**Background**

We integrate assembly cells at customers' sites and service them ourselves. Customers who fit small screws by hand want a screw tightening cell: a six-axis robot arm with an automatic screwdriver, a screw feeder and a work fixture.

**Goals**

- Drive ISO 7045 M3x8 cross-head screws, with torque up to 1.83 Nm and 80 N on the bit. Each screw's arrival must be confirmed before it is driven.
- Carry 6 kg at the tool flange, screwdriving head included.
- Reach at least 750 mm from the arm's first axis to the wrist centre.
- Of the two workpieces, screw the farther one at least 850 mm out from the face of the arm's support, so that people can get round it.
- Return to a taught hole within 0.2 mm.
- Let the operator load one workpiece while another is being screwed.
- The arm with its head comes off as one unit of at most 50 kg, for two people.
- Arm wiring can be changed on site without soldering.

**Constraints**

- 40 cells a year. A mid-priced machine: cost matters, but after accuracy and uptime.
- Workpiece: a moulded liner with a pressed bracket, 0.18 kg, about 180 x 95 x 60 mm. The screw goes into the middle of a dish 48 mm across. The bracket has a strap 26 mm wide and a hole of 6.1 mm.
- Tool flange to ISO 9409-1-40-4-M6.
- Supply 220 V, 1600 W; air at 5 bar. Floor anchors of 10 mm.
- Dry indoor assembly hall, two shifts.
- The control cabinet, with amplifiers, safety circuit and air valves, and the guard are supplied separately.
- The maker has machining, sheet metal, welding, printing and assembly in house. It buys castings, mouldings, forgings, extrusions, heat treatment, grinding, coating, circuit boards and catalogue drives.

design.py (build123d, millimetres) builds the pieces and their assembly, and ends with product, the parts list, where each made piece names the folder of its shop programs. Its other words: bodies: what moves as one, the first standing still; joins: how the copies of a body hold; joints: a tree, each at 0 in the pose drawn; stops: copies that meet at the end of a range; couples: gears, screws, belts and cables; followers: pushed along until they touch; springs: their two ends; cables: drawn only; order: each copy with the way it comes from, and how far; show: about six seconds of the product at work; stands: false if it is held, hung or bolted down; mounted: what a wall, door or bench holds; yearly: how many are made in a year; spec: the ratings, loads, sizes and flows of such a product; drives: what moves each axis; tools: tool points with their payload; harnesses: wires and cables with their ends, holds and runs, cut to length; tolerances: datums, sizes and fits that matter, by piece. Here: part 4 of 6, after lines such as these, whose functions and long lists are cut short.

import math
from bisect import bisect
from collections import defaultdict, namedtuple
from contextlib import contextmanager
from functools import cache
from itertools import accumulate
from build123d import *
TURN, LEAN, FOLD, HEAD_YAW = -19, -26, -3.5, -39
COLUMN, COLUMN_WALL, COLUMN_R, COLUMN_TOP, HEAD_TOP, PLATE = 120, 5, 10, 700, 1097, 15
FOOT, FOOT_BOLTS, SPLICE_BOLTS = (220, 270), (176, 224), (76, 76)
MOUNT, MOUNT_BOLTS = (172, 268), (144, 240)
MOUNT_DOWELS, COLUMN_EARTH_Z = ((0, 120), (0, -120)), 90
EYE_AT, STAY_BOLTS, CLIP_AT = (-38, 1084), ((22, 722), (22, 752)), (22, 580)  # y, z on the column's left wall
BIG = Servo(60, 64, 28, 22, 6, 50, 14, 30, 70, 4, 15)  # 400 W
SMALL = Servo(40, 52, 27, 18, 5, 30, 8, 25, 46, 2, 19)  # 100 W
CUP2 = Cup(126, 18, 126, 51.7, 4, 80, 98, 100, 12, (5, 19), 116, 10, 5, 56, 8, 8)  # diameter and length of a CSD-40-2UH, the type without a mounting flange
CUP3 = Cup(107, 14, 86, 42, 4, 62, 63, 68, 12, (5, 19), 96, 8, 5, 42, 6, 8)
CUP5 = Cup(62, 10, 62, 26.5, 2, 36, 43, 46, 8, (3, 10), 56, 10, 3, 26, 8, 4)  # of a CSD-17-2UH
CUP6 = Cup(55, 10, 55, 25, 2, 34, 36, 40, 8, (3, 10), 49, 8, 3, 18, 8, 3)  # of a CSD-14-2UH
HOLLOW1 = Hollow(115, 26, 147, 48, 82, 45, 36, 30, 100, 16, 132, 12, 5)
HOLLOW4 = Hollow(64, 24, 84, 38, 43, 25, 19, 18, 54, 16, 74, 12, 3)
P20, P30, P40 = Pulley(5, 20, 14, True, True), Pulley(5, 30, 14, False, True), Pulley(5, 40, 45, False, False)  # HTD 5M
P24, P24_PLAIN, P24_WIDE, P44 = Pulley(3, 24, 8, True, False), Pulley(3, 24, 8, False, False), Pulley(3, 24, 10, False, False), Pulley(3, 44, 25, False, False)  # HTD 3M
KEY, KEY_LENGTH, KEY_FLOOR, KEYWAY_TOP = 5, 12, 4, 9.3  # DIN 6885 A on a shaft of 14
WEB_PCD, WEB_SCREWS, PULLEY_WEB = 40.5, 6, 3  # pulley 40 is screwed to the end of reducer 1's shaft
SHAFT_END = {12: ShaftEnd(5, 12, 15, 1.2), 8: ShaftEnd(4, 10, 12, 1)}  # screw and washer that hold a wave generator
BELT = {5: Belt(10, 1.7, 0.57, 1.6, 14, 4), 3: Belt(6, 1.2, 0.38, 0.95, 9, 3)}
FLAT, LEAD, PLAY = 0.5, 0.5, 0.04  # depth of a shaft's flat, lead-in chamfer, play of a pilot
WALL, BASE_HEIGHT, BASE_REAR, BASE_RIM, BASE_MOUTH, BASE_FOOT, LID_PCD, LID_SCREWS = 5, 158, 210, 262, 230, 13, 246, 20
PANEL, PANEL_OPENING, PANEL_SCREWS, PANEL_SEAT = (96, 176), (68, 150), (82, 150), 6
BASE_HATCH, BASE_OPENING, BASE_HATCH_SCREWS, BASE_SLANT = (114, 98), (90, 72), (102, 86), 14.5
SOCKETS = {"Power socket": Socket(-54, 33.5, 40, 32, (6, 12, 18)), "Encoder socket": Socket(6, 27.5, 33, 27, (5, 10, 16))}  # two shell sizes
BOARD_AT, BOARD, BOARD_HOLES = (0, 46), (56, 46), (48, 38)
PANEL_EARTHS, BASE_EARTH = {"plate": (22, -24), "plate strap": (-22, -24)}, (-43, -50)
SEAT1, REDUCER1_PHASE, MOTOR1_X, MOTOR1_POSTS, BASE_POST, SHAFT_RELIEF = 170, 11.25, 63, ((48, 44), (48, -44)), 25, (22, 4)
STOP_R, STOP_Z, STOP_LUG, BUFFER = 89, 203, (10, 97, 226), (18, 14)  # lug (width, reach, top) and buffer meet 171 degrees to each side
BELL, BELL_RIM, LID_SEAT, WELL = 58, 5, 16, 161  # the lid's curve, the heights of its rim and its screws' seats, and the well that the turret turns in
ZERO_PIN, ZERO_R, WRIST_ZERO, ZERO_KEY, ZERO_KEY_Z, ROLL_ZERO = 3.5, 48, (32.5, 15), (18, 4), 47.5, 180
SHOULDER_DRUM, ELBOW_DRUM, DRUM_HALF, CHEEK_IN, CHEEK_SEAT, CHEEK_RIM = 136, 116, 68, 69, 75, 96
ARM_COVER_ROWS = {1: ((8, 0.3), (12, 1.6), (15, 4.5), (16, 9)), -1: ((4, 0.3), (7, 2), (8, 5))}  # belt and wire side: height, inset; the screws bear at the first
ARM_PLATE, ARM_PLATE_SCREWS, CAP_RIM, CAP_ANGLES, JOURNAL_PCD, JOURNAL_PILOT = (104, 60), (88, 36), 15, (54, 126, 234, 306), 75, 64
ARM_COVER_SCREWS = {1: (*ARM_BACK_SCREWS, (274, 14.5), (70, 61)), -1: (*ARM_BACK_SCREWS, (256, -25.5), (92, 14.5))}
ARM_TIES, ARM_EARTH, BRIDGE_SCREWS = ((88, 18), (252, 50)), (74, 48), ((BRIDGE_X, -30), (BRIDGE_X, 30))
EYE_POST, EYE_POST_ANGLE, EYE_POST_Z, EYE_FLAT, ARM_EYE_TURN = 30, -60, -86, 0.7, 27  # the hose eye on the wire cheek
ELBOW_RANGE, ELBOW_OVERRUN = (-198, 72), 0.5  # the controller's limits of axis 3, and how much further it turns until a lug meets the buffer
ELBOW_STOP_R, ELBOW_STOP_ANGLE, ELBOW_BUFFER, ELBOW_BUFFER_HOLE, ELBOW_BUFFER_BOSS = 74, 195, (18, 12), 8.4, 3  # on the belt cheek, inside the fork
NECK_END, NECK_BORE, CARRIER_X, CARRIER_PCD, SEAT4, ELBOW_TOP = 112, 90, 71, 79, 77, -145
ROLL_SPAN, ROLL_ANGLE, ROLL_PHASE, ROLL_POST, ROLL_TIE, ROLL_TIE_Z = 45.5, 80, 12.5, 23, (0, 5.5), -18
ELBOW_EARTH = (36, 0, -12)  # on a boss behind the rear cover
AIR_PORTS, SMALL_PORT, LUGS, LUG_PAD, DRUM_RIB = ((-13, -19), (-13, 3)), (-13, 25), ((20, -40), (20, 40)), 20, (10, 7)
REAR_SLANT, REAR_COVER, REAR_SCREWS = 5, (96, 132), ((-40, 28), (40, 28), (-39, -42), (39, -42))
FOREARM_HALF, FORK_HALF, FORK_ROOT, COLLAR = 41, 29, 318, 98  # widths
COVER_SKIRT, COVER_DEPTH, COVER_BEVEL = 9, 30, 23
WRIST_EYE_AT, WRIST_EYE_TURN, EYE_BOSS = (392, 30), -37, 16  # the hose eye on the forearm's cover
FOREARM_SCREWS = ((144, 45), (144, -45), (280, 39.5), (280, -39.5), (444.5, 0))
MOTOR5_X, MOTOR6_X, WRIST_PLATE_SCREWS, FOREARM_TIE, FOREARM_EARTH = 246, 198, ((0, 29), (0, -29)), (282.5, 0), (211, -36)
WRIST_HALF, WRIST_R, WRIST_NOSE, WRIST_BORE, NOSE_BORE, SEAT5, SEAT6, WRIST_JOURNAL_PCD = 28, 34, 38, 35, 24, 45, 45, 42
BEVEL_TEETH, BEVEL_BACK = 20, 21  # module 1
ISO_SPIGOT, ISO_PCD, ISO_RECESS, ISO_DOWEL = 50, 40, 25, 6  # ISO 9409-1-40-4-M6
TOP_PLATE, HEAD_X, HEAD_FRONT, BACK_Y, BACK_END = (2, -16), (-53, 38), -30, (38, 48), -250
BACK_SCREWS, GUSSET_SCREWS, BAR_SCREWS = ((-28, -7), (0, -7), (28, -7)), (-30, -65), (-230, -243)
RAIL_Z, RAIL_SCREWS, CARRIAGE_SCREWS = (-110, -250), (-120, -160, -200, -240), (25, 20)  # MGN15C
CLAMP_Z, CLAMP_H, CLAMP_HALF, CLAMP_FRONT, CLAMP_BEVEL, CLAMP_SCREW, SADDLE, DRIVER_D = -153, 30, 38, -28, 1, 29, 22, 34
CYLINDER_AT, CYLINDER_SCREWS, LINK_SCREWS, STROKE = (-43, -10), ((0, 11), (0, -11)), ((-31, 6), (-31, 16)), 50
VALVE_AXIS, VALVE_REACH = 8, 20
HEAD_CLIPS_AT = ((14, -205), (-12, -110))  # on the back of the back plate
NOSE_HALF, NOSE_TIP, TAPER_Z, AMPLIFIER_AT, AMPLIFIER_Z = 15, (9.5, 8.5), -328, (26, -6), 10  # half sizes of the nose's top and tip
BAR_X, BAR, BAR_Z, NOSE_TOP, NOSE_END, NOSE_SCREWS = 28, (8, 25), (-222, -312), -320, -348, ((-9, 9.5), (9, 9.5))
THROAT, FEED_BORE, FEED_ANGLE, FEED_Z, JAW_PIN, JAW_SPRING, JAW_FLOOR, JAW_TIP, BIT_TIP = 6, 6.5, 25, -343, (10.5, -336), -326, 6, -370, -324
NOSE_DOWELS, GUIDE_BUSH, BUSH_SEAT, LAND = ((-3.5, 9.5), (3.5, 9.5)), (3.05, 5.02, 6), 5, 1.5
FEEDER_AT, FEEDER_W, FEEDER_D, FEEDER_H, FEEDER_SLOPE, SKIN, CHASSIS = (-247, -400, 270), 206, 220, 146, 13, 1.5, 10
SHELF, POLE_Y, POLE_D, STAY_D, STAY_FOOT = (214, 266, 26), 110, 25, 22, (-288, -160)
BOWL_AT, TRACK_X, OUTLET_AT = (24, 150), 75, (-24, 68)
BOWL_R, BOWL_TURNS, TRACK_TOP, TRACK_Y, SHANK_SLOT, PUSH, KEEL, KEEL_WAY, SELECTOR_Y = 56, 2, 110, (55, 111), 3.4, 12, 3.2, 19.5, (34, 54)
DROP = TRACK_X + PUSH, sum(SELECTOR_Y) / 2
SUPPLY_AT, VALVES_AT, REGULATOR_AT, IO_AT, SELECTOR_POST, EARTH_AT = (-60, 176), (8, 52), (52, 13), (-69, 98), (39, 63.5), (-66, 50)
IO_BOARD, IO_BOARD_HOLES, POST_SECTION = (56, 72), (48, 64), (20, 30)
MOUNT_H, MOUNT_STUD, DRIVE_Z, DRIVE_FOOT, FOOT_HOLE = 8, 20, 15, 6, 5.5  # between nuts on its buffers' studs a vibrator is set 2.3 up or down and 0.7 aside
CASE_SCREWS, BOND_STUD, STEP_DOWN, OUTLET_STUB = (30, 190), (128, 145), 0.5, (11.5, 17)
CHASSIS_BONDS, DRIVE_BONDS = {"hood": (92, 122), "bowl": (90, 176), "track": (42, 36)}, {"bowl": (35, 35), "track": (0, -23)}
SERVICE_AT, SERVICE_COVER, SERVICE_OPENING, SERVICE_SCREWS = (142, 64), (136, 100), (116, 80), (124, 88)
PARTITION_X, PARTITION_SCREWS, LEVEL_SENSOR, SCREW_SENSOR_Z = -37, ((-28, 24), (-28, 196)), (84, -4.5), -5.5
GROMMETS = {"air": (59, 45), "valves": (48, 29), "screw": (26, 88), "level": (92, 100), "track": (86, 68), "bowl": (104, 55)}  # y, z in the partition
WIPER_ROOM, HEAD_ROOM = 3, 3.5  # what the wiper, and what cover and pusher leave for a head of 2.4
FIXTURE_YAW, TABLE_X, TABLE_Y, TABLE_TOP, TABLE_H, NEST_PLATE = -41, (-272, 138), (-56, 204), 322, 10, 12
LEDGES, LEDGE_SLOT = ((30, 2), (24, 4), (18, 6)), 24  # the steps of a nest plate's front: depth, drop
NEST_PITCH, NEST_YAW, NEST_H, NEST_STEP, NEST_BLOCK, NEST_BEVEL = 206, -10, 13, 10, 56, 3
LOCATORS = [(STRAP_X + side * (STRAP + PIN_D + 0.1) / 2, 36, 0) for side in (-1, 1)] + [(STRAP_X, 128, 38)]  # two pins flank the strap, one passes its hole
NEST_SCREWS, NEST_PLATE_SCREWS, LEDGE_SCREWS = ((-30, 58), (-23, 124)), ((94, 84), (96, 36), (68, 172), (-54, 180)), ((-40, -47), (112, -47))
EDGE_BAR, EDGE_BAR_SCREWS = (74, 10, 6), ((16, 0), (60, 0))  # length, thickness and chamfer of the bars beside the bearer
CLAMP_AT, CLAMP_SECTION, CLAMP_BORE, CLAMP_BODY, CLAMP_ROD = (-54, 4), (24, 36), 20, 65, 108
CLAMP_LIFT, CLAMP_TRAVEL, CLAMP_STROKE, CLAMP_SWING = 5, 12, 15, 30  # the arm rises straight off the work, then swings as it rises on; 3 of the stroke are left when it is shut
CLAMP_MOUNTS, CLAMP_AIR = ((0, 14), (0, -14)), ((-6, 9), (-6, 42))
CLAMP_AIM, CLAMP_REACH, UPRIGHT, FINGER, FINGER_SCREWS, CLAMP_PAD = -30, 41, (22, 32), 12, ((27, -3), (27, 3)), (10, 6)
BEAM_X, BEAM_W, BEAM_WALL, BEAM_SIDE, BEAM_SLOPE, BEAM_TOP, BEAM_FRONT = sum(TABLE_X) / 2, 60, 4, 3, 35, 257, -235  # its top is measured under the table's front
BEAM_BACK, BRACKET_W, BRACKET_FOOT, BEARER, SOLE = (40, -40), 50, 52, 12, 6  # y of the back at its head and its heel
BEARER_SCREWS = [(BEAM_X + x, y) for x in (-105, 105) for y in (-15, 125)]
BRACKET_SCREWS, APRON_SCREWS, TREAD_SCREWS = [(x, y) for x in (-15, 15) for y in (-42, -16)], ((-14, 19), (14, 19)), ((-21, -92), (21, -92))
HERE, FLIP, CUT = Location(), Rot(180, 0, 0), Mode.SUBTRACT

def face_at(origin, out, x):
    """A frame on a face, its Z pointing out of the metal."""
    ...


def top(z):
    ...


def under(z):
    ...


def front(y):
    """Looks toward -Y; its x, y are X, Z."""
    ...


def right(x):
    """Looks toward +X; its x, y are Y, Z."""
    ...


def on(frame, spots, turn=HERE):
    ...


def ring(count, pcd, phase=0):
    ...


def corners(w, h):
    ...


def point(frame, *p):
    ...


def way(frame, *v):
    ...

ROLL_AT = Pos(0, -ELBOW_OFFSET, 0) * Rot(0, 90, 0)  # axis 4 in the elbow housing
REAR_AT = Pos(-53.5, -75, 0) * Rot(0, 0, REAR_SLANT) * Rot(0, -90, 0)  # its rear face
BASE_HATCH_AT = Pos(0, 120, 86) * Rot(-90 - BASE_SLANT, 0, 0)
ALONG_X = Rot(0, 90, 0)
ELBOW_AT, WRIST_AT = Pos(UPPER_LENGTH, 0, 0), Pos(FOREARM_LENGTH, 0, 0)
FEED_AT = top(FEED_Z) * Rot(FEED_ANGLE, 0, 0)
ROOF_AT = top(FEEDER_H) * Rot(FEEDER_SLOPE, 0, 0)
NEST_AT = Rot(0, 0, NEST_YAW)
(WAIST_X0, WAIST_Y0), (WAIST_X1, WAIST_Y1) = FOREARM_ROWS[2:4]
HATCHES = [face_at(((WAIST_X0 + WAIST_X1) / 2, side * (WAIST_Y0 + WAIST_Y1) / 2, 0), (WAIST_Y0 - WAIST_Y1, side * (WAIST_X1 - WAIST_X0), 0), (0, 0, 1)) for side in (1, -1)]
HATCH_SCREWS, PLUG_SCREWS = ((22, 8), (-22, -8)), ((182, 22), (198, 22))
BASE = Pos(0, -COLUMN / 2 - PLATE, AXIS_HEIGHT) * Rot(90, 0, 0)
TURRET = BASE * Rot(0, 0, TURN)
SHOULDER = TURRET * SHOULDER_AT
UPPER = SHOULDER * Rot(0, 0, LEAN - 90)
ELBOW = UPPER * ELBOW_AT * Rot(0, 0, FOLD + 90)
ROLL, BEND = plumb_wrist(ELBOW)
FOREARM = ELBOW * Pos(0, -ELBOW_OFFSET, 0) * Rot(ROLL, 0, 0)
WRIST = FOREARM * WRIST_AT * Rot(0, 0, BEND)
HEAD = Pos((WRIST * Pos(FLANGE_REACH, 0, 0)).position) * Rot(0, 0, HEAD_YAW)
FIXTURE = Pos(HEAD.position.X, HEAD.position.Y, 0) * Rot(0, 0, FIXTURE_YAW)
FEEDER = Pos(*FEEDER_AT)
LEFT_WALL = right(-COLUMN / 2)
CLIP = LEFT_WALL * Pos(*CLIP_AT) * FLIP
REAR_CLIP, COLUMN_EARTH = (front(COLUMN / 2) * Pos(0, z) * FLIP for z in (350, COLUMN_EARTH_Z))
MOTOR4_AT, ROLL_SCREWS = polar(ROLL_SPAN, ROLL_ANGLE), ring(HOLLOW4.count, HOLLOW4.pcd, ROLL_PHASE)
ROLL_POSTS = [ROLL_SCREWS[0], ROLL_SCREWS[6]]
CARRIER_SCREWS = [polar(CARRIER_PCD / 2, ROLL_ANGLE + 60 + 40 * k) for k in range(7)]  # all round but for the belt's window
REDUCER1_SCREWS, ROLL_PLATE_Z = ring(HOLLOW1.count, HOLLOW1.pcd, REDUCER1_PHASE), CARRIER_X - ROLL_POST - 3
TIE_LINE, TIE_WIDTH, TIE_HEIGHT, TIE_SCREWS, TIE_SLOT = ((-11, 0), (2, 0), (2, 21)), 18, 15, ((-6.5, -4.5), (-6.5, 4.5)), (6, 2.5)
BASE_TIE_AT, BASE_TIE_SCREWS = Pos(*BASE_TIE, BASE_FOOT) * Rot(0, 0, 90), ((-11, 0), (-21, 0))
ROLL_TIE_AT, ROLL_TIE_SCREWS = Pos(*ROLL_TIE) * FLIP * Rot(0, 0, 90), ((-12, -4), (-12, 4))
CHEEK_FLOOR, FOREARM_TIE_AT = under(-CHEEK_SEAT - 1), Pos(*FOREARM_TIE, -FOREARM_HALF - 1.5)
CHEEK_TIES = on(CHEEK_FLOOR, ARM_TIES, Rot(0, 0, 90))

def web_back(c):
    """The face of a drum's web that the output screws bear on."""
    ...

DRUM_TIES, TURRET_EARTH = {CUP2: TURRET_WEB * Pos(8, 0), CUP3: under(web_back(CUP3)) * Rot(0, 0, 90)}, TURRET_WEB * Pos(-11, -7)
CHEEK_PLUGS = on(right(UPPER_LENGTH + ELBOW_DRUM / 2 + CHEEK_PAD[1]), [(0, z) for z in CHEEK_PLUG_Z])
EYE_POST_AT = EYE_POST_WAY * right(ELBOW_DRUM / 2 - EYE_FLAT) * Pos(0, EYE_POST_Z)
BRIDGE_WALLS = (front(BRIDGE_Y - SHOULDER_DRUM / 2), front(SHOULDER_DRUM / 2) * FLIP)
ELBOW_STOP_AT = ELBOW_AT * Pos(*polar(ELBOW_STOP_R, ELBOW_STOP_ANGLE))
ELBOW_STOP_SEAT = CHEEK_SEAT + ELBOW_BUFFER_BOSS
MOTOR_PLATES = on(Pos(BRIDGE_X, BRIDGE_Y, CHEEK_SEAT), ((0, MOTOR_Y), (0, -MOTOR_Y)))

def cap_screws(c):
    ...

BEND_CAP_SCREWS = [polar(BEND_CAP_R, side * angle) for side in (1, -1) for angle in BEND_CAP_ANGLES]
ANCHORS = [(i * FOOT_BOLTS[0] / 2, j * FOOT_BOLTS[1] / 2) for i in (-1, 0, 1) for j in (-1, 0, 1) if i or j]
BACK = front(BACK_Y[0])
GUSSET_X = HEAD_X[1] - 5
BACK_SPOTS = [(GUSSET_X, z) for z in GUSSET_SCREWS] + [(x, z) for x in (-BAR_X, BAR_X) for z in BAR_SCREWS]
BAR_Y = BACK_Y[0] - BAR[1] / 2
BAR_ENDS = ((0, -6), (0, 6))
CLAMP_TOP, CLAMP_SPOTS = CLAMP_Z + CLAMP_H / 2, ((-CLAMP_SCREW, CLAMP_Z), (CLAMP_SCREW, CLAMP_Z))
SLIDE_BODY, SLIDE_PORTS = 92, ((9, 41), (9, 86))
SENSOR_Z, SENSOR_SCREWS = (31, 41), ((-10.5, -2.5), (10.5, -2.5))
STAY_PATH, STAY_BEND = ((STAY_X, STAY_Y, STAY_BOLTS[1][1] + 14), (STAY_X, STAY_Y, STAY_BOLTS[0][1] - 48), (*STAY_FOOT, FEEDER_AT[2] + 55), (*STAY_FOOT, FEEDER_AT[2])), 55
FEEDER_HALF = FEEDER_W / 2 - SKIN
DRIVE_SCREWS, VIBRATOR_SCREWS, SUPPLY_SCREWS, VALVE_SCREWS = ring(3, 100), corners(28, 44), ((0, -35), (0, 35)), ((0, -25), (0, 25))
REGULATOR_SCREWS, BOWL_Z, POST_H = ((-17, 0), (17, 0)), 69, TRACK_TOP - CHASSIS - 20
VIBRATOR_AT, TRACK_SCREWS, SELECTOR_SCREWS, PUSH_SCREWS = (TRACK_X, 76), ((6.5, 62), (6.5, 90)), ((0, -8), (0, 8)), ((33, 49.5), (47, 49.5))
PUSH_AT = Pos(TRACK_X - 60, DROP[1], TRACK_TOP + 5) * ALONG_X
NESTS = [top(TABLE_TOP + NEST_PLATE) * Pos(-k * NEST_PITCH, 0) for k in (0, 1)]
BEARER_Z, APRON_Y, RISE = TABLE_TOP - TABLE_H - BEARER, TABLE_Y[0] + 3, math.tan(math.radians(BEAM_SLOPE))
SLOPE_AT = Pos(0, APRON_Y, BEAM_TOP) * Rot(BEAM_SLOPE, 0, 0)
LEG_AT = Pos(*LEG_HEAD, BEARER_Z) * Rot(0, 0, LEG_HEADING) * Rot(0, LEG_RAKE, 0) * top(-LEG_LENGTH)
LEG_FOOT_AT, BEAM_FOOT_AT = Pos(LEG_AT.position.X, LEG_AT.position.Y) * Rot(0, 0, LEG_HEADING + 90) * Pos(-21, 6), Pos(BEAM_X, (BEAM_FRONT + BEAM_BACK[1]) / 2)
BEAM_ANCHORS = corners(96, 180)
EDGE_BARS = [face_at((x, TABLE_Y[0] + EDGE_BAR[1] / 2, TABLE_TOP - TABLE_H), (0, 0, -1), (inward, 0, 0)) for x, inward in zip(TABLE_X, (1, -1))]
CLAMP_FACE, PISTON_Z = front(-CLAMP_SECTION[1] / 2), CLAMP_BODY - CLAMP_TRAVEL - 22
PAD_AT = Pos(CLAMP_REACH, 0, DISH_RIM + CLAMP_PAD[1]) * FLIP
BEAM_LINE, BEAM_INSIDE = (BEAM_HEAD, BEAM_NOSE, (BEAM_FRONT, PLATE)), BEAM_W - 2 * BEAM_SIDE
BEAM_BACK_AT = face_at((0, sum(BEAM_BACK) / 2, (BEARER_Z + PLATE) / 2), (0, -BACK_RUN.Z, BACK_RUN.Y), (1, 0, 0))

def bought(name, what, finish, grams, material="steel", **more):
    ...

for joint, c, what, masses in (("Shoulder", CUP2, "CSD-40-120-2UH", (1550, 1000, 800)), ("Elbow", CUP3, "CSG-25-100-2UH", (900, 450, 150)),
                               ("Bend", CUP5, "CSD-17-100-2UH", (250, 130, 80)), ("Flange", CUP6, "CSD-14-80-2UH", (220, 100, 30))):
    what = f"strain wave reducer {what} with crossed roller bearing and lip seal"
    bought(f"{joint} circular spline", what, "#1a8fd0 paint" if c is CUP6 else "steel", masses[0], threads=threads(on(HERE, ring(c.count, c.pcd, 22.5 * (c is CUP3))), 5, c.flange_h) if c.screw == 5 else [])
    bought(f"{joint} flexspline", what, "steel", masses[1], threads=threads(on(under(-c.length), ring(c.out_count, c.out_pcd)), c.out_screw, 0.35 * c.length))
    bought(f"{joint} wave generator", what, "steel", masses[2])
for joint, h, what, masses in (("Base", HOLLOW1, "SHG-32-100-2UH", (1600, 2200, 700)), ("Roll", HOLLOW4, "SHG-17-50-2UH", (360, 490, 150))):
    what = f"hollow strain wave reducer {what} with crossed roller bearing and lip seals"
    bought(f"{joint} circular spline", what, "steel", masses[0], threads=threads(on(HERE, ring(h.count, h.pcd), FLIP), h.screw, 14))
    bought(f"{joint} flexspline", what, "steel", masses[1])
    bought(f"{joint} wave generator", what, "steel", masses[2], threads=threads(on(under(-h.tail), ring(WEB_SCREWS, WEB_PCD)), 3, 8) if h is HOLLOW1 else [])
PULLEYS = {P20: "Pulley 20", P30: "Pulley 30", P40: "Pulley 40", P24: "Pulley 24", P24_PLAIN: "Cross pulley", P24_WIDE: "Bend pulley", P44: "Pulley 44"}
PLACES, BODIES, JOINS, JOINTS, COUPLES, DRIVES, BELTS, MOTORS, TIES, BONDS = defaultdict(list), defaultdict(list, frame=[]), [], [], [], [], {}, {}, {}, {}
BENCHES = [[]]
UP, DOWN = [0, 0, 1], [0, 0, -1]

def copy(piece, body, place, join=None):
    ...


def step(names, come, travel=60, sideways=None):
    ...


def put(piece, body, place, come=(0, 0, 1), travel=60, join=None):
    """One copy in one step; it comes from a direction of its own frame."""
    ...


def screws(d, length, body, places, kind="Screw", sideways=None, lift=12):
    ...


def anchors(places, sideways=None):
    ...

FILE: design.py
def fit_group(group, come, travel, *further):
    steps = BENCHES.pop()
    route = {"path": [[travel * c for c in come], *further]} if further else {"from": come, "travel": travel}
    BENCHES[-1] += [{"group": group, "steps": steps}, {"put": ["@" + group], **(route if BENCHES[-1] else {})}]


@contextmanager
def aside(group, come, travel=80):
    """What is put inside is built on a bench, and then fitted as one."""
    BENCHES.append([])
    yield
    fit_group(group, come, travel)


def joint(name, carrier, body, frame, limits=None, kind="hinge", **more):
    JOINTS.append({"name": name, "type": kind, "on": carrier, "moves": body, "at": point(frame), "axis": way(frame), **({"range": [round(v, 1) for v in limits]} if limits else {}), **more})


def bearing(size, place, outer_body, inner_body, housing, come=(0, 0, 1)):
    rings = [copy(f"Bearing {size} outer ring", outer_body, place, (housing, "press")), copy(f"Bearing {size} inner ring", inner_body, place)]
    step(rings, way(place, *come), 45)
    return rings[1]


def pulley(p, body, place, come=(0, 0, 1)):
    if p.keyed:
        put("Key", body, place * right(KEY_FLOOR), travel=6)
    name, b = put(PULLEYS[p], body, place, come, 30), BELT[p.pitch]
    if p is P40:
        screws(3, 10, body, on(place * under(-b.pulley / 2), ring(WEB_SCREWS, WEB_PCD)))
    else:
        put(f"Set screw M{b.screw}", body, place * ALONG_X * top((KEY_FLOOR + KEY if p.keyed else p.bore / 2 - FLAT) + 4), travel=10)
    return name


def motor(axis, m, body, place, plate, plate_place, socket_back=False):
    """A servo with its plate and pulley."""
    size, spin = "Large" if m is BIG else "Small", f"{axis} motor"
    socket = place * Pos(m.side / 2 - 11, 0, -m.stator - m.brake - 6) * (FLIP if socket_back else ALONG_X)
    names = [copy(f"{size} {kind}", spin if kind == "rotor" else body, place) for kind in ("stator", "rotor", "brake", "encoder")] + [copy(f"{size} motor socket", body, socket)]
    step(names, UP)
    put(plate, body, plate_place, travel=35)
    screws(4, 10 if m is BIG else 8, body, on(place * top(-m.flange), ring(m.screws, m.pcd, 45), FLIP))
    joint(spin, body, spin, place)
    MOTORS[axis] = {"by": names[:2], "socket": (names[4], socket), "wheel": P20 if m is BIG else P24, "place": place * top(m.belt_z)}
    MOTORS[axis]["pulley"] = pulley(MOTORS[axis]["wheel"], spin, place * top(m.belt_z))


def belt(axis, body, driven, wheel, place, shaft=None):
    m = MOTORS[axis]
    span = m["place"].position - place.position
    BELTS[axis] = (wheel, m["wheel"], span.length)
    pitches, extra = span.length / wheel.pitch, wheel.teeth - m["wheel"].teeth
    teeth = round(2 * pitches + wheel.teeth - extra / 2 + (extra / (2 * math.pi)) ** 2 / pitches)
    piece = f"{axis.capitalize()} belt"
    bought(piece, f"timing belt HTD {teeth * wheel.pitch}-{wheel.pitch}M-{BELT[wheel.pitch].width}", "black rubber", round(teeth * wheel.pitch ** 2 / 150), "rubber")
    name = copy(piece, body, face_at(place.position, way(place), span))
    BENCHES[-1].append({"put": [name], "in_place": "wound"})  # hung on the motor's pulley, it goes in with the motor, which is then drawn back in its slots
    COUPLES.append({"follows": f"{axis} motor", "drive": shaft or f"{axis} input", "between": [m["pulley"], driven], "belt": name})


def reducer(axis, place, fixed, output, carrier, ratio, come=(0, 0, 1), turn=0, hollow=False, phase=0):
    """A hollow unit is sealed round its wave generator; a cup unit gets its own with the input shaft."""
    name, spin = axis.capitalize(), f"{axis} input"
    names = [copy(f"{name} circular spline", fixed, place * Rot(0, 0, phase)), copy(f"{name} flexspline", output, place * Rot(0, 0, turn))]
    if hollow:
        names.append(copy(f"{name} wave generator", spin, place))
    step(names, way(place, *come), 90)
    joint(spin, carrier, spin, place)
    COUPLES.append({"follows": spin, "drive": axis, "ratio": ratio, "between": [f"{name} wave generator-1", names[1]], "unit": True})


def wave_generator(axis, c, place, shaft):
    """The end screw draws it against the bearings and the shaft's shoulder."""
    spin, e = f"{axis} input", SHAFT_END[c.shaft]
    put(f"{axis.capitalize()} wave generator", spin, place, DOWN, 25, (shaft, "press"))
    put(f"Shaft washer M{e.screw}", spin, place * under(-c.grip[1]), travel=10)
    screws(e.screw, e.length, spin, [place * under(-c.grip[1] - e.t)], "Button screw")


def bond(name, body, place, screw="Bonding screw"):
    """An earth point on bare metal; its screw holds nothing but one lug."""
    BONDS[name] = (put("Earth lock washer", body, place, travel=10), put(screw, body, place * top(0.5), travel=12), place)


def tie_bracket(name, body, place, hung=False):
    """A hung one lies on the outside of its wall and reaches in through a window."""
    TIES[name] = (put("Tie bracket", body, place, DOWN if hung else UP, 25), place)
    screws(4, 8, body, on(place, TIE_SCREWS, FLIP) if hung else on(place * top(1.5), TIE_SCREWS))


def fork_joint(axis, at, c, phase):
    """The cap with the input shaft from one side and the journal from the other hang a drum in the upper arm."""
    seat, spin = at * top(CHEEK_SEAT), f"{axis} input"
    with aside(f"{axis} input", way(at), 50):
        cap = put(f"{axis.capitalize()} cap", "upper arm", seat)
        rings = [bearing("6001", seat * top(-11), "upper arm", spin, cap, DOWN)]
        put("Spacer ring 12", spin, seat * top(-3), travel=20)
        rings.append(bearing("6001", seat * top(-1), "upper arm", spin, cap))
        shaft = put("Input shaft", spin, seat)
        JOINS.extend([name, shaft, "press"] for name in rings)
        wave_generator(axis, c, at * top(CHEEK_IN), shaft)
        wheel = pulley(P30, spin, seat * top(BIG.belt_z))
    screws(4, 10, "upper arm", on(seat * top(5), cap_screws(c)))
    screws(5, 16, "upper arm", on(seat, ring(c.count, c.pcd, phase)))
    put("Journal", "upper arm", at * under(-CHEEK_SEAT))
    screws(4, 10, "upper arm", on(at * under(-CHEEK_SEAT - 4), ring(4, JOURNAL_PCD, 45)))
    return wheel


def drum_drive(axis, at, c, body, housing, angle, ratio, earth_at=None):
    """A reducer, its output screws, the bracket that comes tied to its harness, and last the support bearing in a drum."""
    reducer(axis, at * top(CHEEK_IN) * Rot(0, 0, angle), "upper arm", body, "upper arm", ratio, turn=-angle)
    screws(8, 20, body, on(at * under(web_back(c)), ring(c.out_count, c.out_pcd)))
    tie_bracket(axis, body, at * DRUM_TIES[c])
    if earth_at:
        bond(body, body, at * earth_at, "Earth screw")
    bearing("6812", at * top(1 - DRUM_HALF), body, "upper arm", housing, (0, 0, -1))


def bevel_gear(piece, body, frame):
    name = put(piece, body, frame, (0, 0, -1), 20)
    put("Set screw M3", body, frame * top(16) * ALONG_X * top(8 - FLAT), travel=8)
    return name


# Column: MAG welded, anchored, and spliced to its head inside the tube.
# The splice plates are chamfered by hand for their welds, which are dressed flush; they are drawn square
foot = put("Foot plate", "frame", HERE)
column = put("Column", "frame", HERE, join=(foot, "weld"))
put("Column top plate", "frame", top(COLUMN_TOP - PLATE), join=(column, "weld"))
MOUNTED = [foot, *anchors(on(top(PLATE), ANCHORS))]
with aside("column head", UP):
    column_head = put("Column head", "frame", HERE)
    put("Head floor plate", "frame", top(COLUMN_TOP), DOWN, join=(column_head, "weld"))
    mount = put("Mounting plate", "frame", BASE, join=(column_head, "weld"))
    step([copy("Base dowel", "frame", place, (mount, "press")) for place in on(BASE * top(-PLATE), MOUNT_DOWELS)], way(BASE), 30)
screws(10, 30, "frame", on(top(COLUMN_TOP + PLATE), corners(*SPLICE_BOLTS)))
put("Column plug", "frame", top(HEAD_TOP), join=(column_head, "press"))
put("Rating plate", "frame", front(-COLUMN / 2) * Pos(14, COLUMN_TOP - 15), join=(column, "glue"))
EYE = LEFT_WALL * Pos(*EYE_AT) * FLIP
put("Hose eye", "frame", EYE)
bond("column", "frame", COLUMN_EARTH)

# Fixture: a welded stand, the table, and two nests with their clamps
STAND = FIXTURE * Pos(BEAM_X, 0)
SLOPE = STAND * SLOPE_AT
with aside("fixture stand", way(FIXTURE, 1, 0, 0), 100):
    beam = put("Beam", "frame", STAND)
    flanks = [put("Beam side", "frame", STAND * right(x), come, 20, (beam, "weld")) for x, come in ((-BEAM_W / 2, DOWN), (BEAM_INSIDE / 2, UP))]
    plates = [put("Beam back", "frame", STAND * BEAM_BACK_AT, DOWN), put("Beam foot", "frame", FIXTURE * BEAM_FOOT_AT, DOWN)]
    with aside("bearer", UP):
        bearer = put("Bearer", "frame", FIXTURE * top(BEARER_Z))
        put("Apron", "frame", STAND * top(BEAM_TOP) * front(APRON_Y + 8), (0, -1, 0), join=(bearer, "weld"))
    JOINS += [[name, flank, "weld"] for name in (*plates, bearer) for flank in flanks]
    leg = copy("Rear leg", "frame", FIXTURE * LEG_AT, (bearer, "weld"))
    step([leg], DOWN, 20)
    put("Leg foot", "frame", FIXTURE * LEG_FOOT_AT, DOWN, join=(leg, "weld"))
    with aside("table bracket", way(FIXTURE, 0, -1, 0), 30):
        bracket = put("Table bracket", "frame", STAND)
        put("Bracket rib", "frame", STAND * right(-1.5), (-1, 0, 0), join=(bracket, "weld"))
    screws(6, 12, "frame", on(STAND * top(BEAM_TOP) * front(TABLE_Y[0]), APRON_SCREWS))
    screws(5, 8, "frame", on(SLOPE * top(3), BRACKET_SCREWS), "Button screw")
MOUNTED.append(plates[1])
for side in (1, -1):
    MOUNTED += anchors(on(FIXTURE * BEAM_FOOT_AT * top(PLATE), [(x, y) for x, y in BEAM_ANCHORS if side * x > 0]), way(FIXTURE, side * 200, 0, 0))
tread = put("Tread plate", "frame", SLOPE, travel=30)
screws(5, 8, "frame", on(SLOPE * top(3), TREAD_SCREWS), "Button screw")
tread = put("Tread pad", "frame", SLOPE * top(3), join=(tread, "glue"))
put("Tread rim", "frame", SLOPE * top(7), join=(tread, "glue"))
CLAMPS_OPEN = {"right clamp": 0, "left clamp": 1}  # the right one holds its work; the left one has swung clear for reloading
CLAMP_PORTS, STOPS, FOLLOWERS = [], [], []
with aside("table", way(FIXTURE, 0, 1, 0), 120):
    put("Table", "frame", FIXTURE)
    for bar in EDGE_BARS:
        put("Edge bar", "frame", FIXTURE * bar, travel=10)
        screws(3, 16, "frame", on(FIXTURE * bar * top(BEARER), EDGE_BAR_SCREWS), "Button screw")
    for clamp, nest in zip(CLAMPS_OPEN, NESTS):
        station = FIXTURE * nest
        put("Nest plate", "frame", station)
        screws(5, 20, "frame", on(station, NEST_PLATE_SCREWS), "Button screw")
        screws(5, 12, "frame", on(station * top(-LEDGES[-1][1]), LEDGE_SCREWS), "Button screw")
        name = put("Nest", "frame", station * NEST_AT)
        screws(5, 12, "frame", on(station * NEST_AT * top(NEST_STEP - 5), NEST_SCREWS))
        step([copy("Locating pin", "frame", place, (name, "press")) for place in on(station * NEST_AT, LOCATORS)], UP, 30)
        name = put("Workpiece liner", "frame", station * NEST_AT, join=(name, "rests"))
        work = put("Workpiece bracket", "frame", station * NEST_AT, join=(name, "rests"))
        post = station * Pos(*CLAMP_AT)
        opened = CLAMPS_OPEN[clamp]
        aimed = post * top(opened * CLAMP_TRAVEL) * Rot(0, 0, CLAMP_AIM - opened * CLAMP_SWING)
        parts = [copy("Clamp cylinder", "frame", post), copy("Clamp piston", f"{clamp} piston", aimed)]
        rod = copy("Clamp rod", clamp, aimed)
        step([*parts, rod], UP)
        screws(4, 70, "frame", on(post * top(CLAMP_BODY), CLAMP_MOUNTS))
        with aside(clamp, UP, 30):
            put("Clamp arm", clamp, aimed)
            pad = put("Clamp pad", clamp, aimed * PAD_AT, travel=10)
            put("Clamp bridge", clamp, aimed, travel=10)
            screws(3, 16, clamp, on(aimed * top(CLAMP_ROD + 9), FINGER_SCREWS), "Button screw")
        screws(4, 16, clamp, [aimed * top(CLAMP_ROD + 9)], "Button screw")
        ports = on(post * CLAMP_FACE, CLAMP_AIR)
        CLAMP_PORTS.append([(copy("Push fitting", "frame", port), port) for port in ports])
        step([name for name, _ in CLAMP_PORTS[-1]], way(ports[0]), 20)
        lift, swing = ([(state - opened) * full for state in states] for full, states in ((CLAMP_TRAVEL, (0, 1)), (-CLAMP_SWING, (1, 0))))
        joint(clamp, "frame", f"{clamp} piston", aimed * top(PISTON_Z + 4), lift, "slide")
        joint(f"{clamp} swing", f"{clamp} piston", clamp, aimed * top(PISTON_Z + 4), swing)
        FOLLOWERS.append({"joint": f"{clamp} swing", "between": [rod, parts[0]], "pushed": True})
        STOPS += [{"joint": clamp, "at": at, "between": pair} for at, pair in zip(lift, ([pad, work], parts))]
        DRIVES.append({"joint": clamp, "by": parts, "rated": 100, "peak": 130, "speed": 100})  # 264 mm2 on the rod side give 132 N at 5 bar, before friction
screws(6, 20, "frame", on(FIXTURE * top(BEARER_Z), BEARER_SCREWS, FLIP))

# The arm is built on a bench. Axis 1: the base, then turret, reducer, lid and motor as one
joint("base", "frame", "turret", BASE * top(SEAT1), (-170 - TURN, 170 - TURN))
BENCHES.append([])
put("Base", "frame", BASE)
put("Base tie bracket", "frame", BASE * BASE_TIE_AT, travel=160)
screws(4, 8, "frame", on(BASE * BASE_TIE_AT * top(2), BASE_TIE_SCREWS))
bond("base", "frame", BASE * Pos(*BASE_EARTH, BASE_FOOT))
with aside("turret", way(BASE), 170):
    turret = put("Turret", "turret", TURRET)
    put("Base cable tube", "turret", TURRET * top(SEAT1 + HOLLOW1.length), DOWN, join=(turret, "press"))
    reducer("base", BASE * top(SEAT1), "frame", "turret", "frame", -100, DOWN, TURN, True, REDUCER1_PHASE)
    screws(5, 30, "turret", on(TURRET * under(SEAT1 + HOLLOW1.body_h), ring(HOLLOW1.out_count, HOLLOW1.out_pcd)))
    with aside("base lid", way(BASE, *DOWN), 70):
        put("Base lid", "frame", BASE)
        put("Stop buffer", "frame", BASE * Pos(-STOP_R, 0, STOP_Z), travel=20)
        screws(10, 30, "frame", [BASE * Pos(-STOP_R, 0, STOP_Z + BUFFER[1])])
    screws(5, 20, "frame", on(BASE * under(BASE_HEIGHT), REDUCER1_SCREWS))
    plate = BASE * top(BASE_HEIGHT - BASE_POST - 4)
    wheel = pulley(P40, "base input", plate * top(BIG.belt_z), DOWN)
    step([copy("Base motor post", "frame", place) for place in on(plate * top(4), MOTOR1_POSTS)], way(BASE, *DOWN), 30)
    with aside("base motor", way(BASE, *DOWN)):
        motor("base", BIG, "frame", plate * Pos(MOTOR1_X, 0) * Rot(0, 0, 180), "Base motor plate", plate)
        belt("base", "frame", wheel, P40, plate * top(BIG.belt_z))
    screws(6, 40, "frame", on(plate, MOTOR1_POSTS, FLIP))
    drum_drive("shoulder", SHOULDER, CUP2, "turret", turret, LEAN - 90, 120, TURRET_EARTH)
for side in (1, -1):
    screws(4, 25, "frame", on(BASE * top(BASE_HEIGHT + LID_SEAT), [(x, y) for x, y in ring(LID_SCREWS, LID_PCD, 9) if side * y > 0]), sideways=[0, 0, side * 300], lift=22)

# Axes 2 and 3: the upper arm's forks slide over the drums, in which the harnesses' ends lie coiled; these are then drawn out through the journals
joint("shoulder", "turret", "upper arm", SHOULDER, (-100 - LEAN, 135 - LEAN))
joint("elbow", "upper arm", "elbow housing", ELBOW, [limit - FOLD for limit in ELBOW_RANGE])
put("Upper arm", "upper arm", UPPER, (1, 0, 0), 150)
arm_wheels = [fork_joint("shoulder", UPPER, CUP2, 0)]
put("Elbow buffer", "upper arm", UPPER * ELBOW_STOP_AT * top(CHEEK_IN - ELBOW_BUFFER[1]), (0, -1, 0), 90)
screws(8, 20, "upper arm", [UPPER * ELBOW_STOP_AT * top(ELBOW_STOP_SEAT)])
NECK = ELBOW * ROLL_AT
with aside("elbow housing", way(UPPER, 1, 0, 0), 150):
    elbow_housing = put("Elbow housing", "elbow housing", ELBOW)
    drum_drive("elbow", ELBOW, CUP3, "elbow housing", elbow_housing, -FOLD - 90, -100)
    put("Roll carrier", "elbow housing", NECK * top(CARRIER_X))
    screws(5, 20, "elbow housing", on(NECK * top(CARRIER_X + 8), CARRIER_SCREWS))
    CROWN = ELBOW * front(ELBOW_TOP)
    step([copy("Air port", "elbow housing", place) for place in on(CROWN, AIR_PORTS)] + [copy("Small port", "elbow housing", CROWN * Pos(*SMALL_PORT))], way(CROWN), 20)
    step([copy("Lug washer", "elbow housing", place) for place in on(CROWN, LUGS)], way(CROWN), 20)
    screws(6, 12, "elbow housing", on(CROWN * top(1.6), LUGS), "Painted screw")
arm_wheels.append(fork_joint("elbow", UPPER * ELBOW_AT, CUP3, 22.5))
for axis, wheel, at, seat, turn in zip(("shoulder", "elbow"), arm_wheels, (HERE, ELBOW_AT), MOTOR_PLATES, (-90, 90)):
    plate = UPPER * seat
    with aside(f"{axis} motor", way(UPPER), 140):
        motor(axis, BIG, "upper arm", plate * Rot(0, 0, turn), "Arm motor plate", plate, True)
        belt(axis, "upper arm", wheel, P30, UPPER * at * top(CHEEK_SEAT + BIG.belt_z))
    screws(4, 10, "upper arm", on(plate * top(4), corners(*ARM_PLATE_SCREWS)))
for name, place in zip(("lower cheek", "upper cheek"), CHEEK_TIES):
    tie_bracket(name, "upper arm", UPPER * place)
bond("arm", "upper arm", UPPER * CHEEK_FLOOR * Pos(*ARM_EARTH), "Earth screw")

# Axis 4: the forearm comes with its reducer and pulley, and is screwed on from behind
joint("roll", "elbow housing", "forearm", NECK * top(SEAT4), (ROLL_ZERO - 190 - ROLL, ROLL_ZERO + 190 - ROLL))
plate = NECK * top(ROLL_PLATE_Z)
with aside("forearm", way(NECK), 70):
    forearm = put("Forearm", "forearm", FOREARM)
    put("Roll cable tube", "forearm", FOREARM * ALONG_X * top(SEAT4 + HOLLOW4.length), DOWN, join=(forearm, "press"))
    reducer("roll", NECK * top(SEAT4) * Rot(0, 0, ROLL_PHASE), "elbow housing", "forearm", "elbow housing", -50, DOWN, ROLL - ROLL_PHASE, True)
    screws(3, 20, "forearm", on(FOREARM * ALONG_X * under(SEAT4 + HOLLOW4.body_h), ring(HOLLOW4.out_count, HOLLOW4.out_pcd)))
    wheel = pulley(P44, "roll input", plate * top(SMALL.belt_z) * Rot(0, 0, ROLL_PHASE), DOWN)
screws(3, 12, "elbow housing", on(NECK * top(CARRIER_X), [spot for spot in ROLL_SCREWS if spot not in ROLL_POSTS], FLIP))
step([copy("Roll motor post", "elbow housing", place) for place in on(plate * top(3), ROLL_POSTS)], way(NECK, *DOWN), 130)
with aside("roll motor", way(NECK, *DOWN), 140):
    motor("roll", SMALL, "elbow housing", plate * Pos(*MOTOR4_AT) * Rot(0, 0, -90), "Roll motor plate", plate)
    put("Roll tie bracket", "elbow housing", plate * ROLL_TIE_AT, travel=110)
    screws(3, 6, "elbow housing", on(plate * ROLL_TIE_AT * top(2), ROLL_TIE_SCREWS))
    belt("roll", "elbow housing", wheel, P44, plate * top(SMALL.belt_z))
screws(3, 40, "elbow housing", on(plate, ROLL_POSTS, FLIP))
bond("elbow", "elbow housing", ELBOW * REAR_AT * Pos(*ELBOW_EARTH), "Earth screw")
tie_bracket("forearm", "forearm", FOREARM * FOREARM_TIE_AT, True)
bond("forearm", "forearm", FOREARM * Pos(*FOREARM_EARTH, 6 - FOREARM_HALF))

# Axes 5 and 6: the wrist body goes into the fork, then its reducer, on its cap, from one side and its journal from the other
PIVOT, SNOUT = FOREARM * WRIST_AT, WRIST * ALONG_X
FLANGE_TURN = math.degrees(math.atan2(*way(SNOUT.inverse() * HEAD, 1, 0, 0)[1::-1]))
joint("bend", "forearm", "wrist", PIVOT, (-120 - BEND, 120 - BEND))
joint("flange", "wrist", "head", SNOUT * top(SEAT6), (-360, 360))
put("Wrist body", "wrist", WRIST, (1, 0, 0), 100)
with aside("bend input", way(PIVOT), 30):
    cap = put("Bend cap", "forearm", PIVOT * top(SEAT5))
    rings = [bearing("688", PIVOT * top(SEAT5 - 3), "forearm", "bend input", cap, DOWN)]
    put("Spacer ring 8", "bend input", PIVOT * top(SEAT5 + 2), travel=20)
    rings.append(bearing("688", PIVOT * top(SEAT5 + 5), "forearm", "bend input", cap))
    shaft = put("Bend shaft", "bend input", PIVOT * top(SEAT5))
    JOINS.extend([name, shaft, "press"] for name in rings)
    wave_generator("bend", CUP5, PIVOT * top(SEAT5), shaft)
    bend_wheel = pulley(P24_WIDE, "bend input", PIVOT * top(FOREARM_HALF + SMALL.belt_z))
    reducer("bend", PIVOT * top(SEAT5), "forearm", "wrist", "forearm", -100, DOWN, BEND + 22.5)
    screws(3, 30, "forearm", on(PIVOT * under(SEAT5 - CUP5.length + CUP5.nose), ring(CUP5.count, CUP5.pcd)))
screws(3, 12, "forearm", on(PIVOT * top(SEAT5 + 1), BEND_CAP_SCREWS))
screws(4, 10, "wrist", on(WRIST * under(SEAT5 - CUP5.length - 3.5), ring(CUP5.out_count, CUP5.out_pcd, 22.5)))
with aside("flange input", way(SNOUT), 40):
    cap = put("Flange cap", "wrist", SNOUT)
    rings = [bearing("688", SNOUT * top(BEVEL_BACK + z), "wrist", "flange input", cap, DOWN) for z in (5, 0)]
    shaft = put("Flange shaft", "flange input", SNOUT)
    JOINS.extend([name, shaft, "press"] for name in rings)
    wave_generator("flange", CUP6, SNOUT * under(SEAT6), shaft)
    driven_gear = bevel_gear("Driven bevel gear", "flange input", SNOUT)
reducer("flange", SNOUT * under(SEAT6), "wrist", "head", "wrist", 80, DOWN, -FLANGE_TURN)
screws(3, 35, "wrist", on(SNOUT * top(SEAT6 + CUP6.length - CUP6.nose), ring(CUP6.count, CUP6.pcd)))
with aside("tool flange", DOWN, 20):
    tool_flange = put("Tool flange", "head", HEAD)
    put("Flange dowel", "head", HEAD * Pos(ISO_PCD / 2, 0, -9), DOWN, 20, join=(tool_flange, "press"))
screws(3, 12, "head", on(HEAD * under(4), ring(CUP6.out_count, CUP6.out_pcd)))
bearing("6810", PIVOT * top(-FOREARM_HALF), "forearm", "wrist", forearm, DOWN)
CROSS = WRIST * FLIP
with aside("cross shaft", way(CROSS), 50):
    journal = put("Wrist journal", "wrist", CROSS)
    rings = [bearing("688", CROSS * top(48), "wrist", "cross shaft", journal, DOWN)]
    put("Bearing spacer", "wrist", CROSS * top(BEVEL_BACK + 5), DOWN)
    with aside("cross shaft with bearing", way(CROSS, *DOWN), 60):
        shaft = put("Cross shaft", "cross shaft", CROSS)
        rings.append(bearing("688", CROSS * top(BEVEL_BACK), "wrist", "cross shaft", journal, DOWN))
    JOINS.extend([name, shaft, "press"] for name in rings)
    driving_gear = bevel_gear("Driving bevel gear", "cross shaft", CROSS)
    cross_wheel = pulley(P24_PLAIN, "cross shaft", CROSS * top(FOREARM_HALF + SMALL.belt_z))
screws(3, 25, "wrist", on(CROSS * top(44), ring(4, WRIST_JOURNAL_PCD, 45)))
joint("cross shaft", "wrist", "cross shaft", CROSS * top(BEVEL_BACK))
COUPLES.append({"follows": "cross shaft", "drive": "flange input", "ratio": 1, "between": [driving_gear, driven_gear]})
for axis, side, x, wheel, p, shaft in (("bend", HERE, MOTOR5_X, bend_wheel, P24_WIDE, None), ("flange", FLIP, MOTOR6_X, cross_wheel, P24_PLAIN, "cross shaft")):
    plate = FOREARM * side * Pos(x, 0, FOREARM_HALF)
    with aside(f"{axis} motor", way(plate), 110):
        motor(axis, SMALL, "forearm", plate * Rot(0, 0, 90 if shaft else -90), "Wrist motor plate", plate)
        belt(axis, "forearm", wheel, p, PIVOT * side * top(FOREARM_HALF + SMALL.belt_z), shaft)
    screws(4, 8, "forearm", on(plate * top(3), WRIST_PLATE_SCREWS))

# Sockets and covers, once the wires are in
with aside("connector plate", way(BASE, 0, 0, -1)):
    panel = BASE * top(PANEL_SEAT - 3)
    put("Connector plate", "frame", panel)
    for piece, s in SOCKETS.items():
        put(piece, "frame", panel * Pos(0, s.y), DOWN)
        screws(3, 6, "frame", on(panel * Pos(0, s.y, -3), corners(s.screws, s.screws), FLIP))
    BATTERY_BOARD = panel * Pos(*BOARD_AT, 11)
    step([copy("Board pillar", "frame", place) for place in on(BATTERY_BOARD * top(-8), corners(*BOARD_HOLES))], way(BASE), 20)
    put("Battery board", "frame", BATTERY_BOARD)
    screws(3, 6, "frame", on(BATTERY_BOARD * top(1.6), corners(*BOARD_HOLES)))
    for name, spot in PANEL_EARTHS.items():
        bond(name, "frame", panel * Pos(*spot, 3))
screws(4, 10, "frame", on(panel * FLIP, corners(*PANEL_SCREWS)), "Button screw")
put("Base hatch", "frame", BASE * BASE_HATCH_AT, travel=20)
screws(4, 8, "frame", on(BASE * BASE_HATCH_AT * top(2), corners(*BASE_HATCH_SCREWS)), "Button screw")
for piece, side, sign in (("Belt cover", HERE, 1), ("Wire cover", FLIP, -1)):
    put(piece, "upper arm", UPPER * side * top(CHEEK_RIM), travel=20)
    seat = ARM_COVER_ROWS[sign][0][0]
    screws(4, seat + 8, "upper arm", on(UPPER * top(sign * (CHEEK_RIM + seat)), ARM_COVER_SCREWS[sign], side), "Painted screw")
    put("Forearm cover", "forearm", FOREARM * side * top(FOREARM_HALF), travel=40)
    screws(4, 16, "forearm", on(FOREARM * side * top(FOREARM_HALF + 10), FOREARM_SCREWS))
for hatch in HATCHES:
    put("Forearm hatch", "forearm", FOREARM * hatch, travel=20)
    screws(3, 6, "forearm", on(FOREARM * hatch * top(2), HATCH_SCREWS))
step([copy("Plug washer", "upper arm", UPPER * place) for place in CHEEK_PLUGS], way(UPPER, 1, 0, 0), 10)
screws(5, 8, "upper arm", [UPPER * place * top(1.2) for place in CHEEK_PLUGS], "Painted screw")
for wall in BRIDGE_WALLS:
    screws(4, 6, "upper arm", on(UPPER * wall, BRIDGE_SCREWS))
screws(4, 6, "forearm", on(FOREARM * front(-WAIST_Y0), PLUG_SCREWS))
ARM_EYE = UPPER * EYE_POST_AT * top(EYE_POST) * Rot(0, 0, ARM_EYE_TURN)
WRIST_EYE, SPARE_SEAT = (FOREARM * side * Pos(*WRIST_EYE_AT, FOREARM_HALF + COVER_DEPTH) * Rot(0, 0, WRIST_EYE_TURN) for side in (HERE, FLIP))
put("Eye post", "upper arm", UPPER * EYE_POST_AT, travel=20)
put("Hose eye", "upper arm", ARM_EYE, travel=20)
put("Hose eye", "forearm", WRIST_EYE, travel=20)
screws(8, 10, "forearm", [SPARE_SEAT], "Button screw")
put("Elbow cover", "elbow housing", ELBOW * REAR_AT, travel=20)
screws(4, 10, "elbow housing", on(ELBOW * REAR_AT * top(3), REAR_SCREWS), "Button screw")

# Screwdriving head
put("Top plate", "head", HEAD, DOWN, 20)
screws(6, 16, "head", on(HEAD * under(-9), ring(4, ISO_PCD, 45)))
put("Head gusset", "head", HEAD, DOWN, 20)
screws(4, 20, "head", [HEAD * Pos(GUSSET_X, 0, -3)])
REAR = HEAD * front(BACK_Y[1])
with aside("slide", way(HEAD, 0, 1, 0)):
    put("Back plate", "head", HEAD)
    step([copy("Rail", "head", HEAD), copy("Carriage", "slide", HEAD)], way(HEAD, 0, -1, 0))
    screws(3, 12, "head", on(HEAD * BACK * top(5.5), [(0, z) for z in RAIL_SCREWS if z != RAIL_SCREWS[1]]))
    screws(3, 12, "head", [HEAD * BACK * Pos(0, RAIL_SCREWS[1], 5.5)])
    BENCHES[-1][-1]["aside"] = {"Carriage-1": [0, 0, -STROKE]}
    put("Driver saddle", "slide", HEAD, (0, -1, 0))
    screws(3, 8, "slide", on(HEAD * front(SADDLE - 4) * Pos(0, CLAMP_Z), corners(*CARRIAGE_SCREWS)))
    step([copy("Nose bar", "head", HEAD * Pos(x, BAR_Y)) for x in (-BAR_X, BAR_X)], way(HEAD, 0, -1, 0))
    screws(4, 20, "head", on(REAR, BACK_SPOTS[2:], FLIP))
    put("Rod link", "slide", HEAD, travel=20)
    screws(4, 16, "slide", on(HEAD * top(CLAMP_TOP + 8), LINK_SCREWS))
screws(5, 20, "head", on(REAR, BACK_SCREWS, FLIP))
screws(4, 20, "head", on(REAR, BACK_SPOTS[:2], FLIP))
CYLINDER = HEAD * Pos(*CYLINDER_AT, TOP_PLATE[1]) * FLIP
step([copy("Slide cylinder", "head", CYLINDER), copy("Slide piston", "slide", CYLINDER)], way(HEAD, -1, 0, 0))
screws(4, 20, "head", on(HEAD * Pos(*CYLINDER_AT, -3), CYLINDER_SCREWS))
screws(4, 16, "slide", [HEAD * Pos(*CYLINDER_AT, CLAMP_TOP) * FLIP])
FLOW_VALVES = [CYLINDER * face_at((-9, y, z), (-1, 0, 0), (0, 0.5 * k, -1)) for k, (y, z) in enumerate(SLIDE_PORTS)]
for place in FLOW_VALVES:
    step([copy("Flow valve", "head", place), copy("Valve elbow", "head", place * top(VALVE_AXIS) * ALONG_X)], way(place), 20)
REEDS = {"seated": CYLINDER * Pos(-4, 16, 60) * FLIP, "raised": CYLINDER * Pos(4, 16, 24) * FLIP}
for place in REEDS.values():
    step([copy("Reed switch", "head", place, ("Slide cylinder-1", "glue"))], way(HEAD, 0, -1, 0), 10)  # its own grub screw holds it in the cylinder's groove, where it is set
with aside("driver", way(HEAD, 0, -1, 0)):
    step([copy(name, "slide", HEAD) for name in ("Driver shell", "Driver motor", "Driver panel", "Driver ring", "Torque nut")] + [copy("Driver spindle", "spindle", HEAD)], UP)
    put("Bit", "spindle", HEAD, DOWN, 30, ("Driver spindle-1", "press"))  # the chuck's ball catch holds it
put("Driver clamp", "slide", HEAD, (0, -1, 0), join=("Driver shell-1", "clamp"))
screws(5, 30, "slide", on(HEAD * front(-21), CLAMP_SPOTS))
SPRINGS = []
with aside("nose plate", DOWN, 20):
    nose_plate = put("Nose plate", "head", HEAD)
    for z, spots, come in ((BAR_Z[1] - 6, ((-BAR_X, BAR_Y), (BAR_X, BAR_Y)), UP), (NOSE_TOP - 4, NOSE_DOWELS, DOWN)):
        step([copy("Nose dowel", "head", place, (nose_plate, "press")) for place in on(HEAD * top(z), spots)], come, 15)
screws(4, 16, "head", [place for x in (-BAR_X, BAR_X) for place in on(HEAD * Pos(x, BAR_Y, NOSE_TOP), BAR_ENDS, FLIP)])
AMPLIFIER_SEAT = HEAD * Pos(*AMPLIFIER_AT, BAR_Z[1])
step([copy(name, "head", AMPLIFIER_SEAT) for name in ("Sensor amplifier", "Sensor plug")], UP, 20)
with aside("nose", DOWN, 20):
    nose = put("Nose", "head", HEAD)
    put("Guide bush", "head", HEAD * top(NOSE_TOP - GUIDE_BUSH[2]), travel=15, join=(nose, "press"))
    pipe = put("Feed pipe", "head", HEAD * FEED_AT, travel=20)
    put("Ring sensor", "head", HEAD * FEED_AT, travel=30)
    screws(3, 25, "head", on(HEAD * FEED_AT * top(SENSOR_Z[1]), SENSOR_SCREWS))
    put("Hose union", "head", HEAD * FEED_AT, travel=30, join=(pipe, "press"))
    for side, frame in (("right jaw", HEAD), ("left jaw", HEAD * Rot(0, 0, 180))):
        seat = frame * right(JAW_FLOOR - 1.5) * Pos(0, JAW_SPRING)
        SPRINGS.append({"copy": put("Jaw spring", "head", seat, travel=15), "from": ["head", point(seat)], "to": [side, point(seat, 0, 0, 7.5)]})
        put("Jaw", side, frame, (1, 0, 0), 20)
        pin = frame * front(13) * Pos(*JAW_PIN) if side == "right jaw" else HEAD * front(13) * Pos(-JAW_PIN[0], JAW_PIN[1])
        put("Jaw pin", "head", pin, DOWN, 30, (nose, "press"))
        joint(side, "head", side, frame * front(0) * Pos(*JAW_PIN), (0, 8.2))
step([copy("Nose screw", "head", place) for place in on(HEAD * top(BAR_Z[1]), NOSE_SCREWS)], UP, 20, way(HEAD, 0, 70, 0))
HEAD_CLIPS = on(REAR, HEAD_CLIPS_AT, Rot(0, 0, 90) * FLIP)
step([copy("Head clip", "head", place, ("Back plate-1", "glue")) for place in HEAD_CLIPS], way(HEAD, 0, 1, 0), 10)
joint("slide", "head", "slide", HEAD * Pos(0, BACK_Y[0] - 6, CLAMP_Z) * FLIP, (0, STROKE), "slide")
joint("spindle", "slide", "spindle", HEAD * under(-230))

# The arm is lowered in front of the column, and pushed on to its dowels
fit_group("arm", way(BASE), 9.2, [0, 0, 20], way(BASE, 0, 0, 80))
for side in (1, -1):
    screws(10, 25, "frame", on(BASE * top(BASE_FOOT), [(x, y) for x, y in corners(*MOUNT_BOLTS) if side * y > 0]), "Painted screw", [0, 0, side * 200])

# Feeder: shelf, pole and stay are one weldment; the hood is TIG welded to its sides
with aside("feeder stand", [-1, 0, 0]):
    shelf = put("Shelf", "frame", FEEDER)
    POLE = Pos(FEEDER_AT[0], FEEDER_AT[1] + POLE_Y)
    pole = put("Pole", "frame", POLE * top(4), DOWN, join=(shelf, "weld"))
    stay = put("Stay", "frame", HERE, join=(shelf, "weld"))
    STAY_SEATS = on(LEFT_WALL, STAY_BOLTS, FLIP)
    step([copy("Stay sleeve", "frame", place, (stay, "weld")) for place in STAY_SEATS], way(STAY_SEATS[0]), 30)
    put("Stay plug", "frame", Pos(*STAY_PATH[0]), join=(stay, "press"))
    put("Pole foot", "frame", POLE, DOWN, join=(pole, "press"))
screws(6, 30, "frame", [place * top(STAY_D + 1) for place in STAY_SEATS])
for place in (CLIP, REAR_CLIP):
    put("Hose clip", "frame", place, travel=10)
    screws(6, 20, "frame", [place * top(13)])
put("Feeder chassis", "frame", FEEDER)
screws(5, 10, "frame", on(FEEDER * Pos(0, FEEDER_D / 2, -2), corners(184, 196), FLIP), "Button screw")
DECK, ROOF, FACE = FEEDER * top(CHASSIS), FEEDER * ROOF_AT, FEEDER * front(0)
BULKHEAD = FEEDER * right(PARTITION_X)
with aside("partition", UP, 120):
    partition = put("Partition", "frame", FEEDER)
    step([copy("Grommet", "frame", place, (partition, "press")) for place in on(BULKHEAD, GROMMETS.values(), FLIP)], [-1, 0, 0], 10)
screws(4, 10, "frame", on(DECK * top(SKIN), PARTITION_SCREWS))
step([copy("Rubber mount", "frame", place) for place in (*on(DECK * Pos(*BOWL_AT), DRIVE_SCREWS), *on(DECK * Pos(*VIBRATOR_AT), VIBRATOR_SCREWS))], UP, 20)

# Before the hood goes on, the track is set a feeler gauge of 0.5 above the selector, and the bowl as much above the track, with a blade of 3.3 through their slots
for name, piece, at, spots in (("bowl", "Bowl drive", BOWL_AT, DRIVE_SCREWS), ("track", "Track vibrator", VIBRATOR_AT, VIBRATOR_SCREWS)):
    sole = DECK * Pos(*at, DRIVE_Z)
    step([copy("Levelling nut", "frame", place) for place in on(sole, spots, FLIP)], UP, 25)
    put(piece, "frame", sole)
    step([copy("Levelling nut", "frame", place) for place in on(sole * top(DRIVE_FOOT), spots)], UP, 20)
    bond(name, "frame", sole * Pos(*DRIVE_BONDS[name], DRIVE_FOOT))
for name, spot in CHASSIS_BONDS.items():
    bond(f"{name} strap", "frame", DECK * Pos(*spot), "Earth screw")
for piece, at, spots in (("Power supply", SUPPLY_AT, SUPPLY_SCREWS), ("Valve block", VALVES_AT, VALVE_SCREWS), ("Regulator", REGULATOR_AT, REGULATOR_SCREWS)):
    put(piece, "frame", DECK * Pos(*at))
    screws(4, 12, "frame", on(DECK * Pos(*at, 3), spots))
FEEDER_BOARD = DECK * Pos(*IO_AT, 8)
step([copy("Board pillar", "frame", place) for place in on(DECK * Pos(*IO_AT), corners(*IO_BOARD_HOLES))], UP, 20)
put("Feeder board", "frame", FEEDER_BOARD)
screws(3, 6, "frame", on(FEEDER_BOARD * top(1.6), corners(*IO_BOARD_HOLES)))
put("Bowl", "frame", DECK * Pos(*BOWL_AT, BOWL_Z))
put("Bowl washer", "frame", DECK * Pos(*BOWL_AT, BOWL_Z + 8))
screws(6, 20, "frame", [DECK * Pos(*BOWL_AT, BOWL_Z + 9.6)])
put("Track", "frame", FEEDER * Pos(TRACK_X, 0, TRACK_TOP))
put("Track cover", "frame", FEEDER * Pos(TRACK_X, 0, TRACK_TOP + STEP_DOWN))
screws(3, 30, "frame", on(FEEDER * Pos(TRACK_X, 0, TRACK_TOP + STEP_DOWN + HEAD_ROOM + 3), TRACK_SCREWS))
put("Selector post", "frame", DECK * Pos(*SELECTOR_POST))
screws(4, 20, "frame", on(FEEDER * Pos(*SELECTOR_POST), SELECTOR_SCREWS, FLIP))
with aside("selector", UP):
    selector = put("Selector body", "frame", FEEDER * top(TRACK_TOP))
    put("Drop tube", "frame", FEEDER, DOWN, 20, (selector, "glue"))
    SCREW_SENSOR = FEEDER * front(DROP[1] - 1.9) * Pos(TRACK_X, TRACK_TOP + SCREW_SENSOR_Z)
    put("Screw sensor", "frame", SCREW_SENSOR, travel=20)
    put("Nut M4", "frame", FEEDER * front(SELECTOR_Y[0]) * Pos(TRACK_X, TRACK_TOP + SCREW_SENSOR_Z), travel=15)
    level = lambda x: FEEDER * top(TRACK_TOP) * right(x) * Pos(*LEVEL_SENSOR)
    LEVEL = level(TRACK_X - 12) * FLIP
    put("Level sensor", "frame", LEVEL, travel=40)
    put("Nut M5", "frame", level(SELECTOR_POST[0] + POST_SECTION[0] / 2), travel=20)
screws(4, 20, "frame", on(FEEDER * Pos(*SELECTOR_POST, TRACK_TOP - 10), SELECTOR_SCREWS))
with aside("pusher", UP, 30):
    step([copy("Selector cylinder", "frame", FEEDER * PUSH_AT), copy("Selector piston", "selector", FEEDER * PUSH_AT)], UP)
    put("Selector pusher", "selector", FEEDER * top(TRACK_TOP + 0.1), (1, 0, 0), 15)
screws(3, 16, "frame", on(FEEDER * top(TRACK_TOP + 10), PUSH_SCREWS))
joint("selector", "frame", "selector", FEEDER * PUSH_AT, (0, PUSH), "slide")
BLOW = FEEDER * front(SELECTOR_Y[0]) * Pos(DROP[0], TRACK_TOP - 6)
DECK_DONE = put("Push fitting", "frame", BLOW, travel=20)
LEFT_SIDE, HOOD_STUD = FEEDER * right(-FEEDER_W / 2), FEEDER * right(FEEDER_HALF) * Pos(*BOND_STUD) * FLIP
SERVICE = LEFT_SIDE * Pos(*SERVICE_AT)
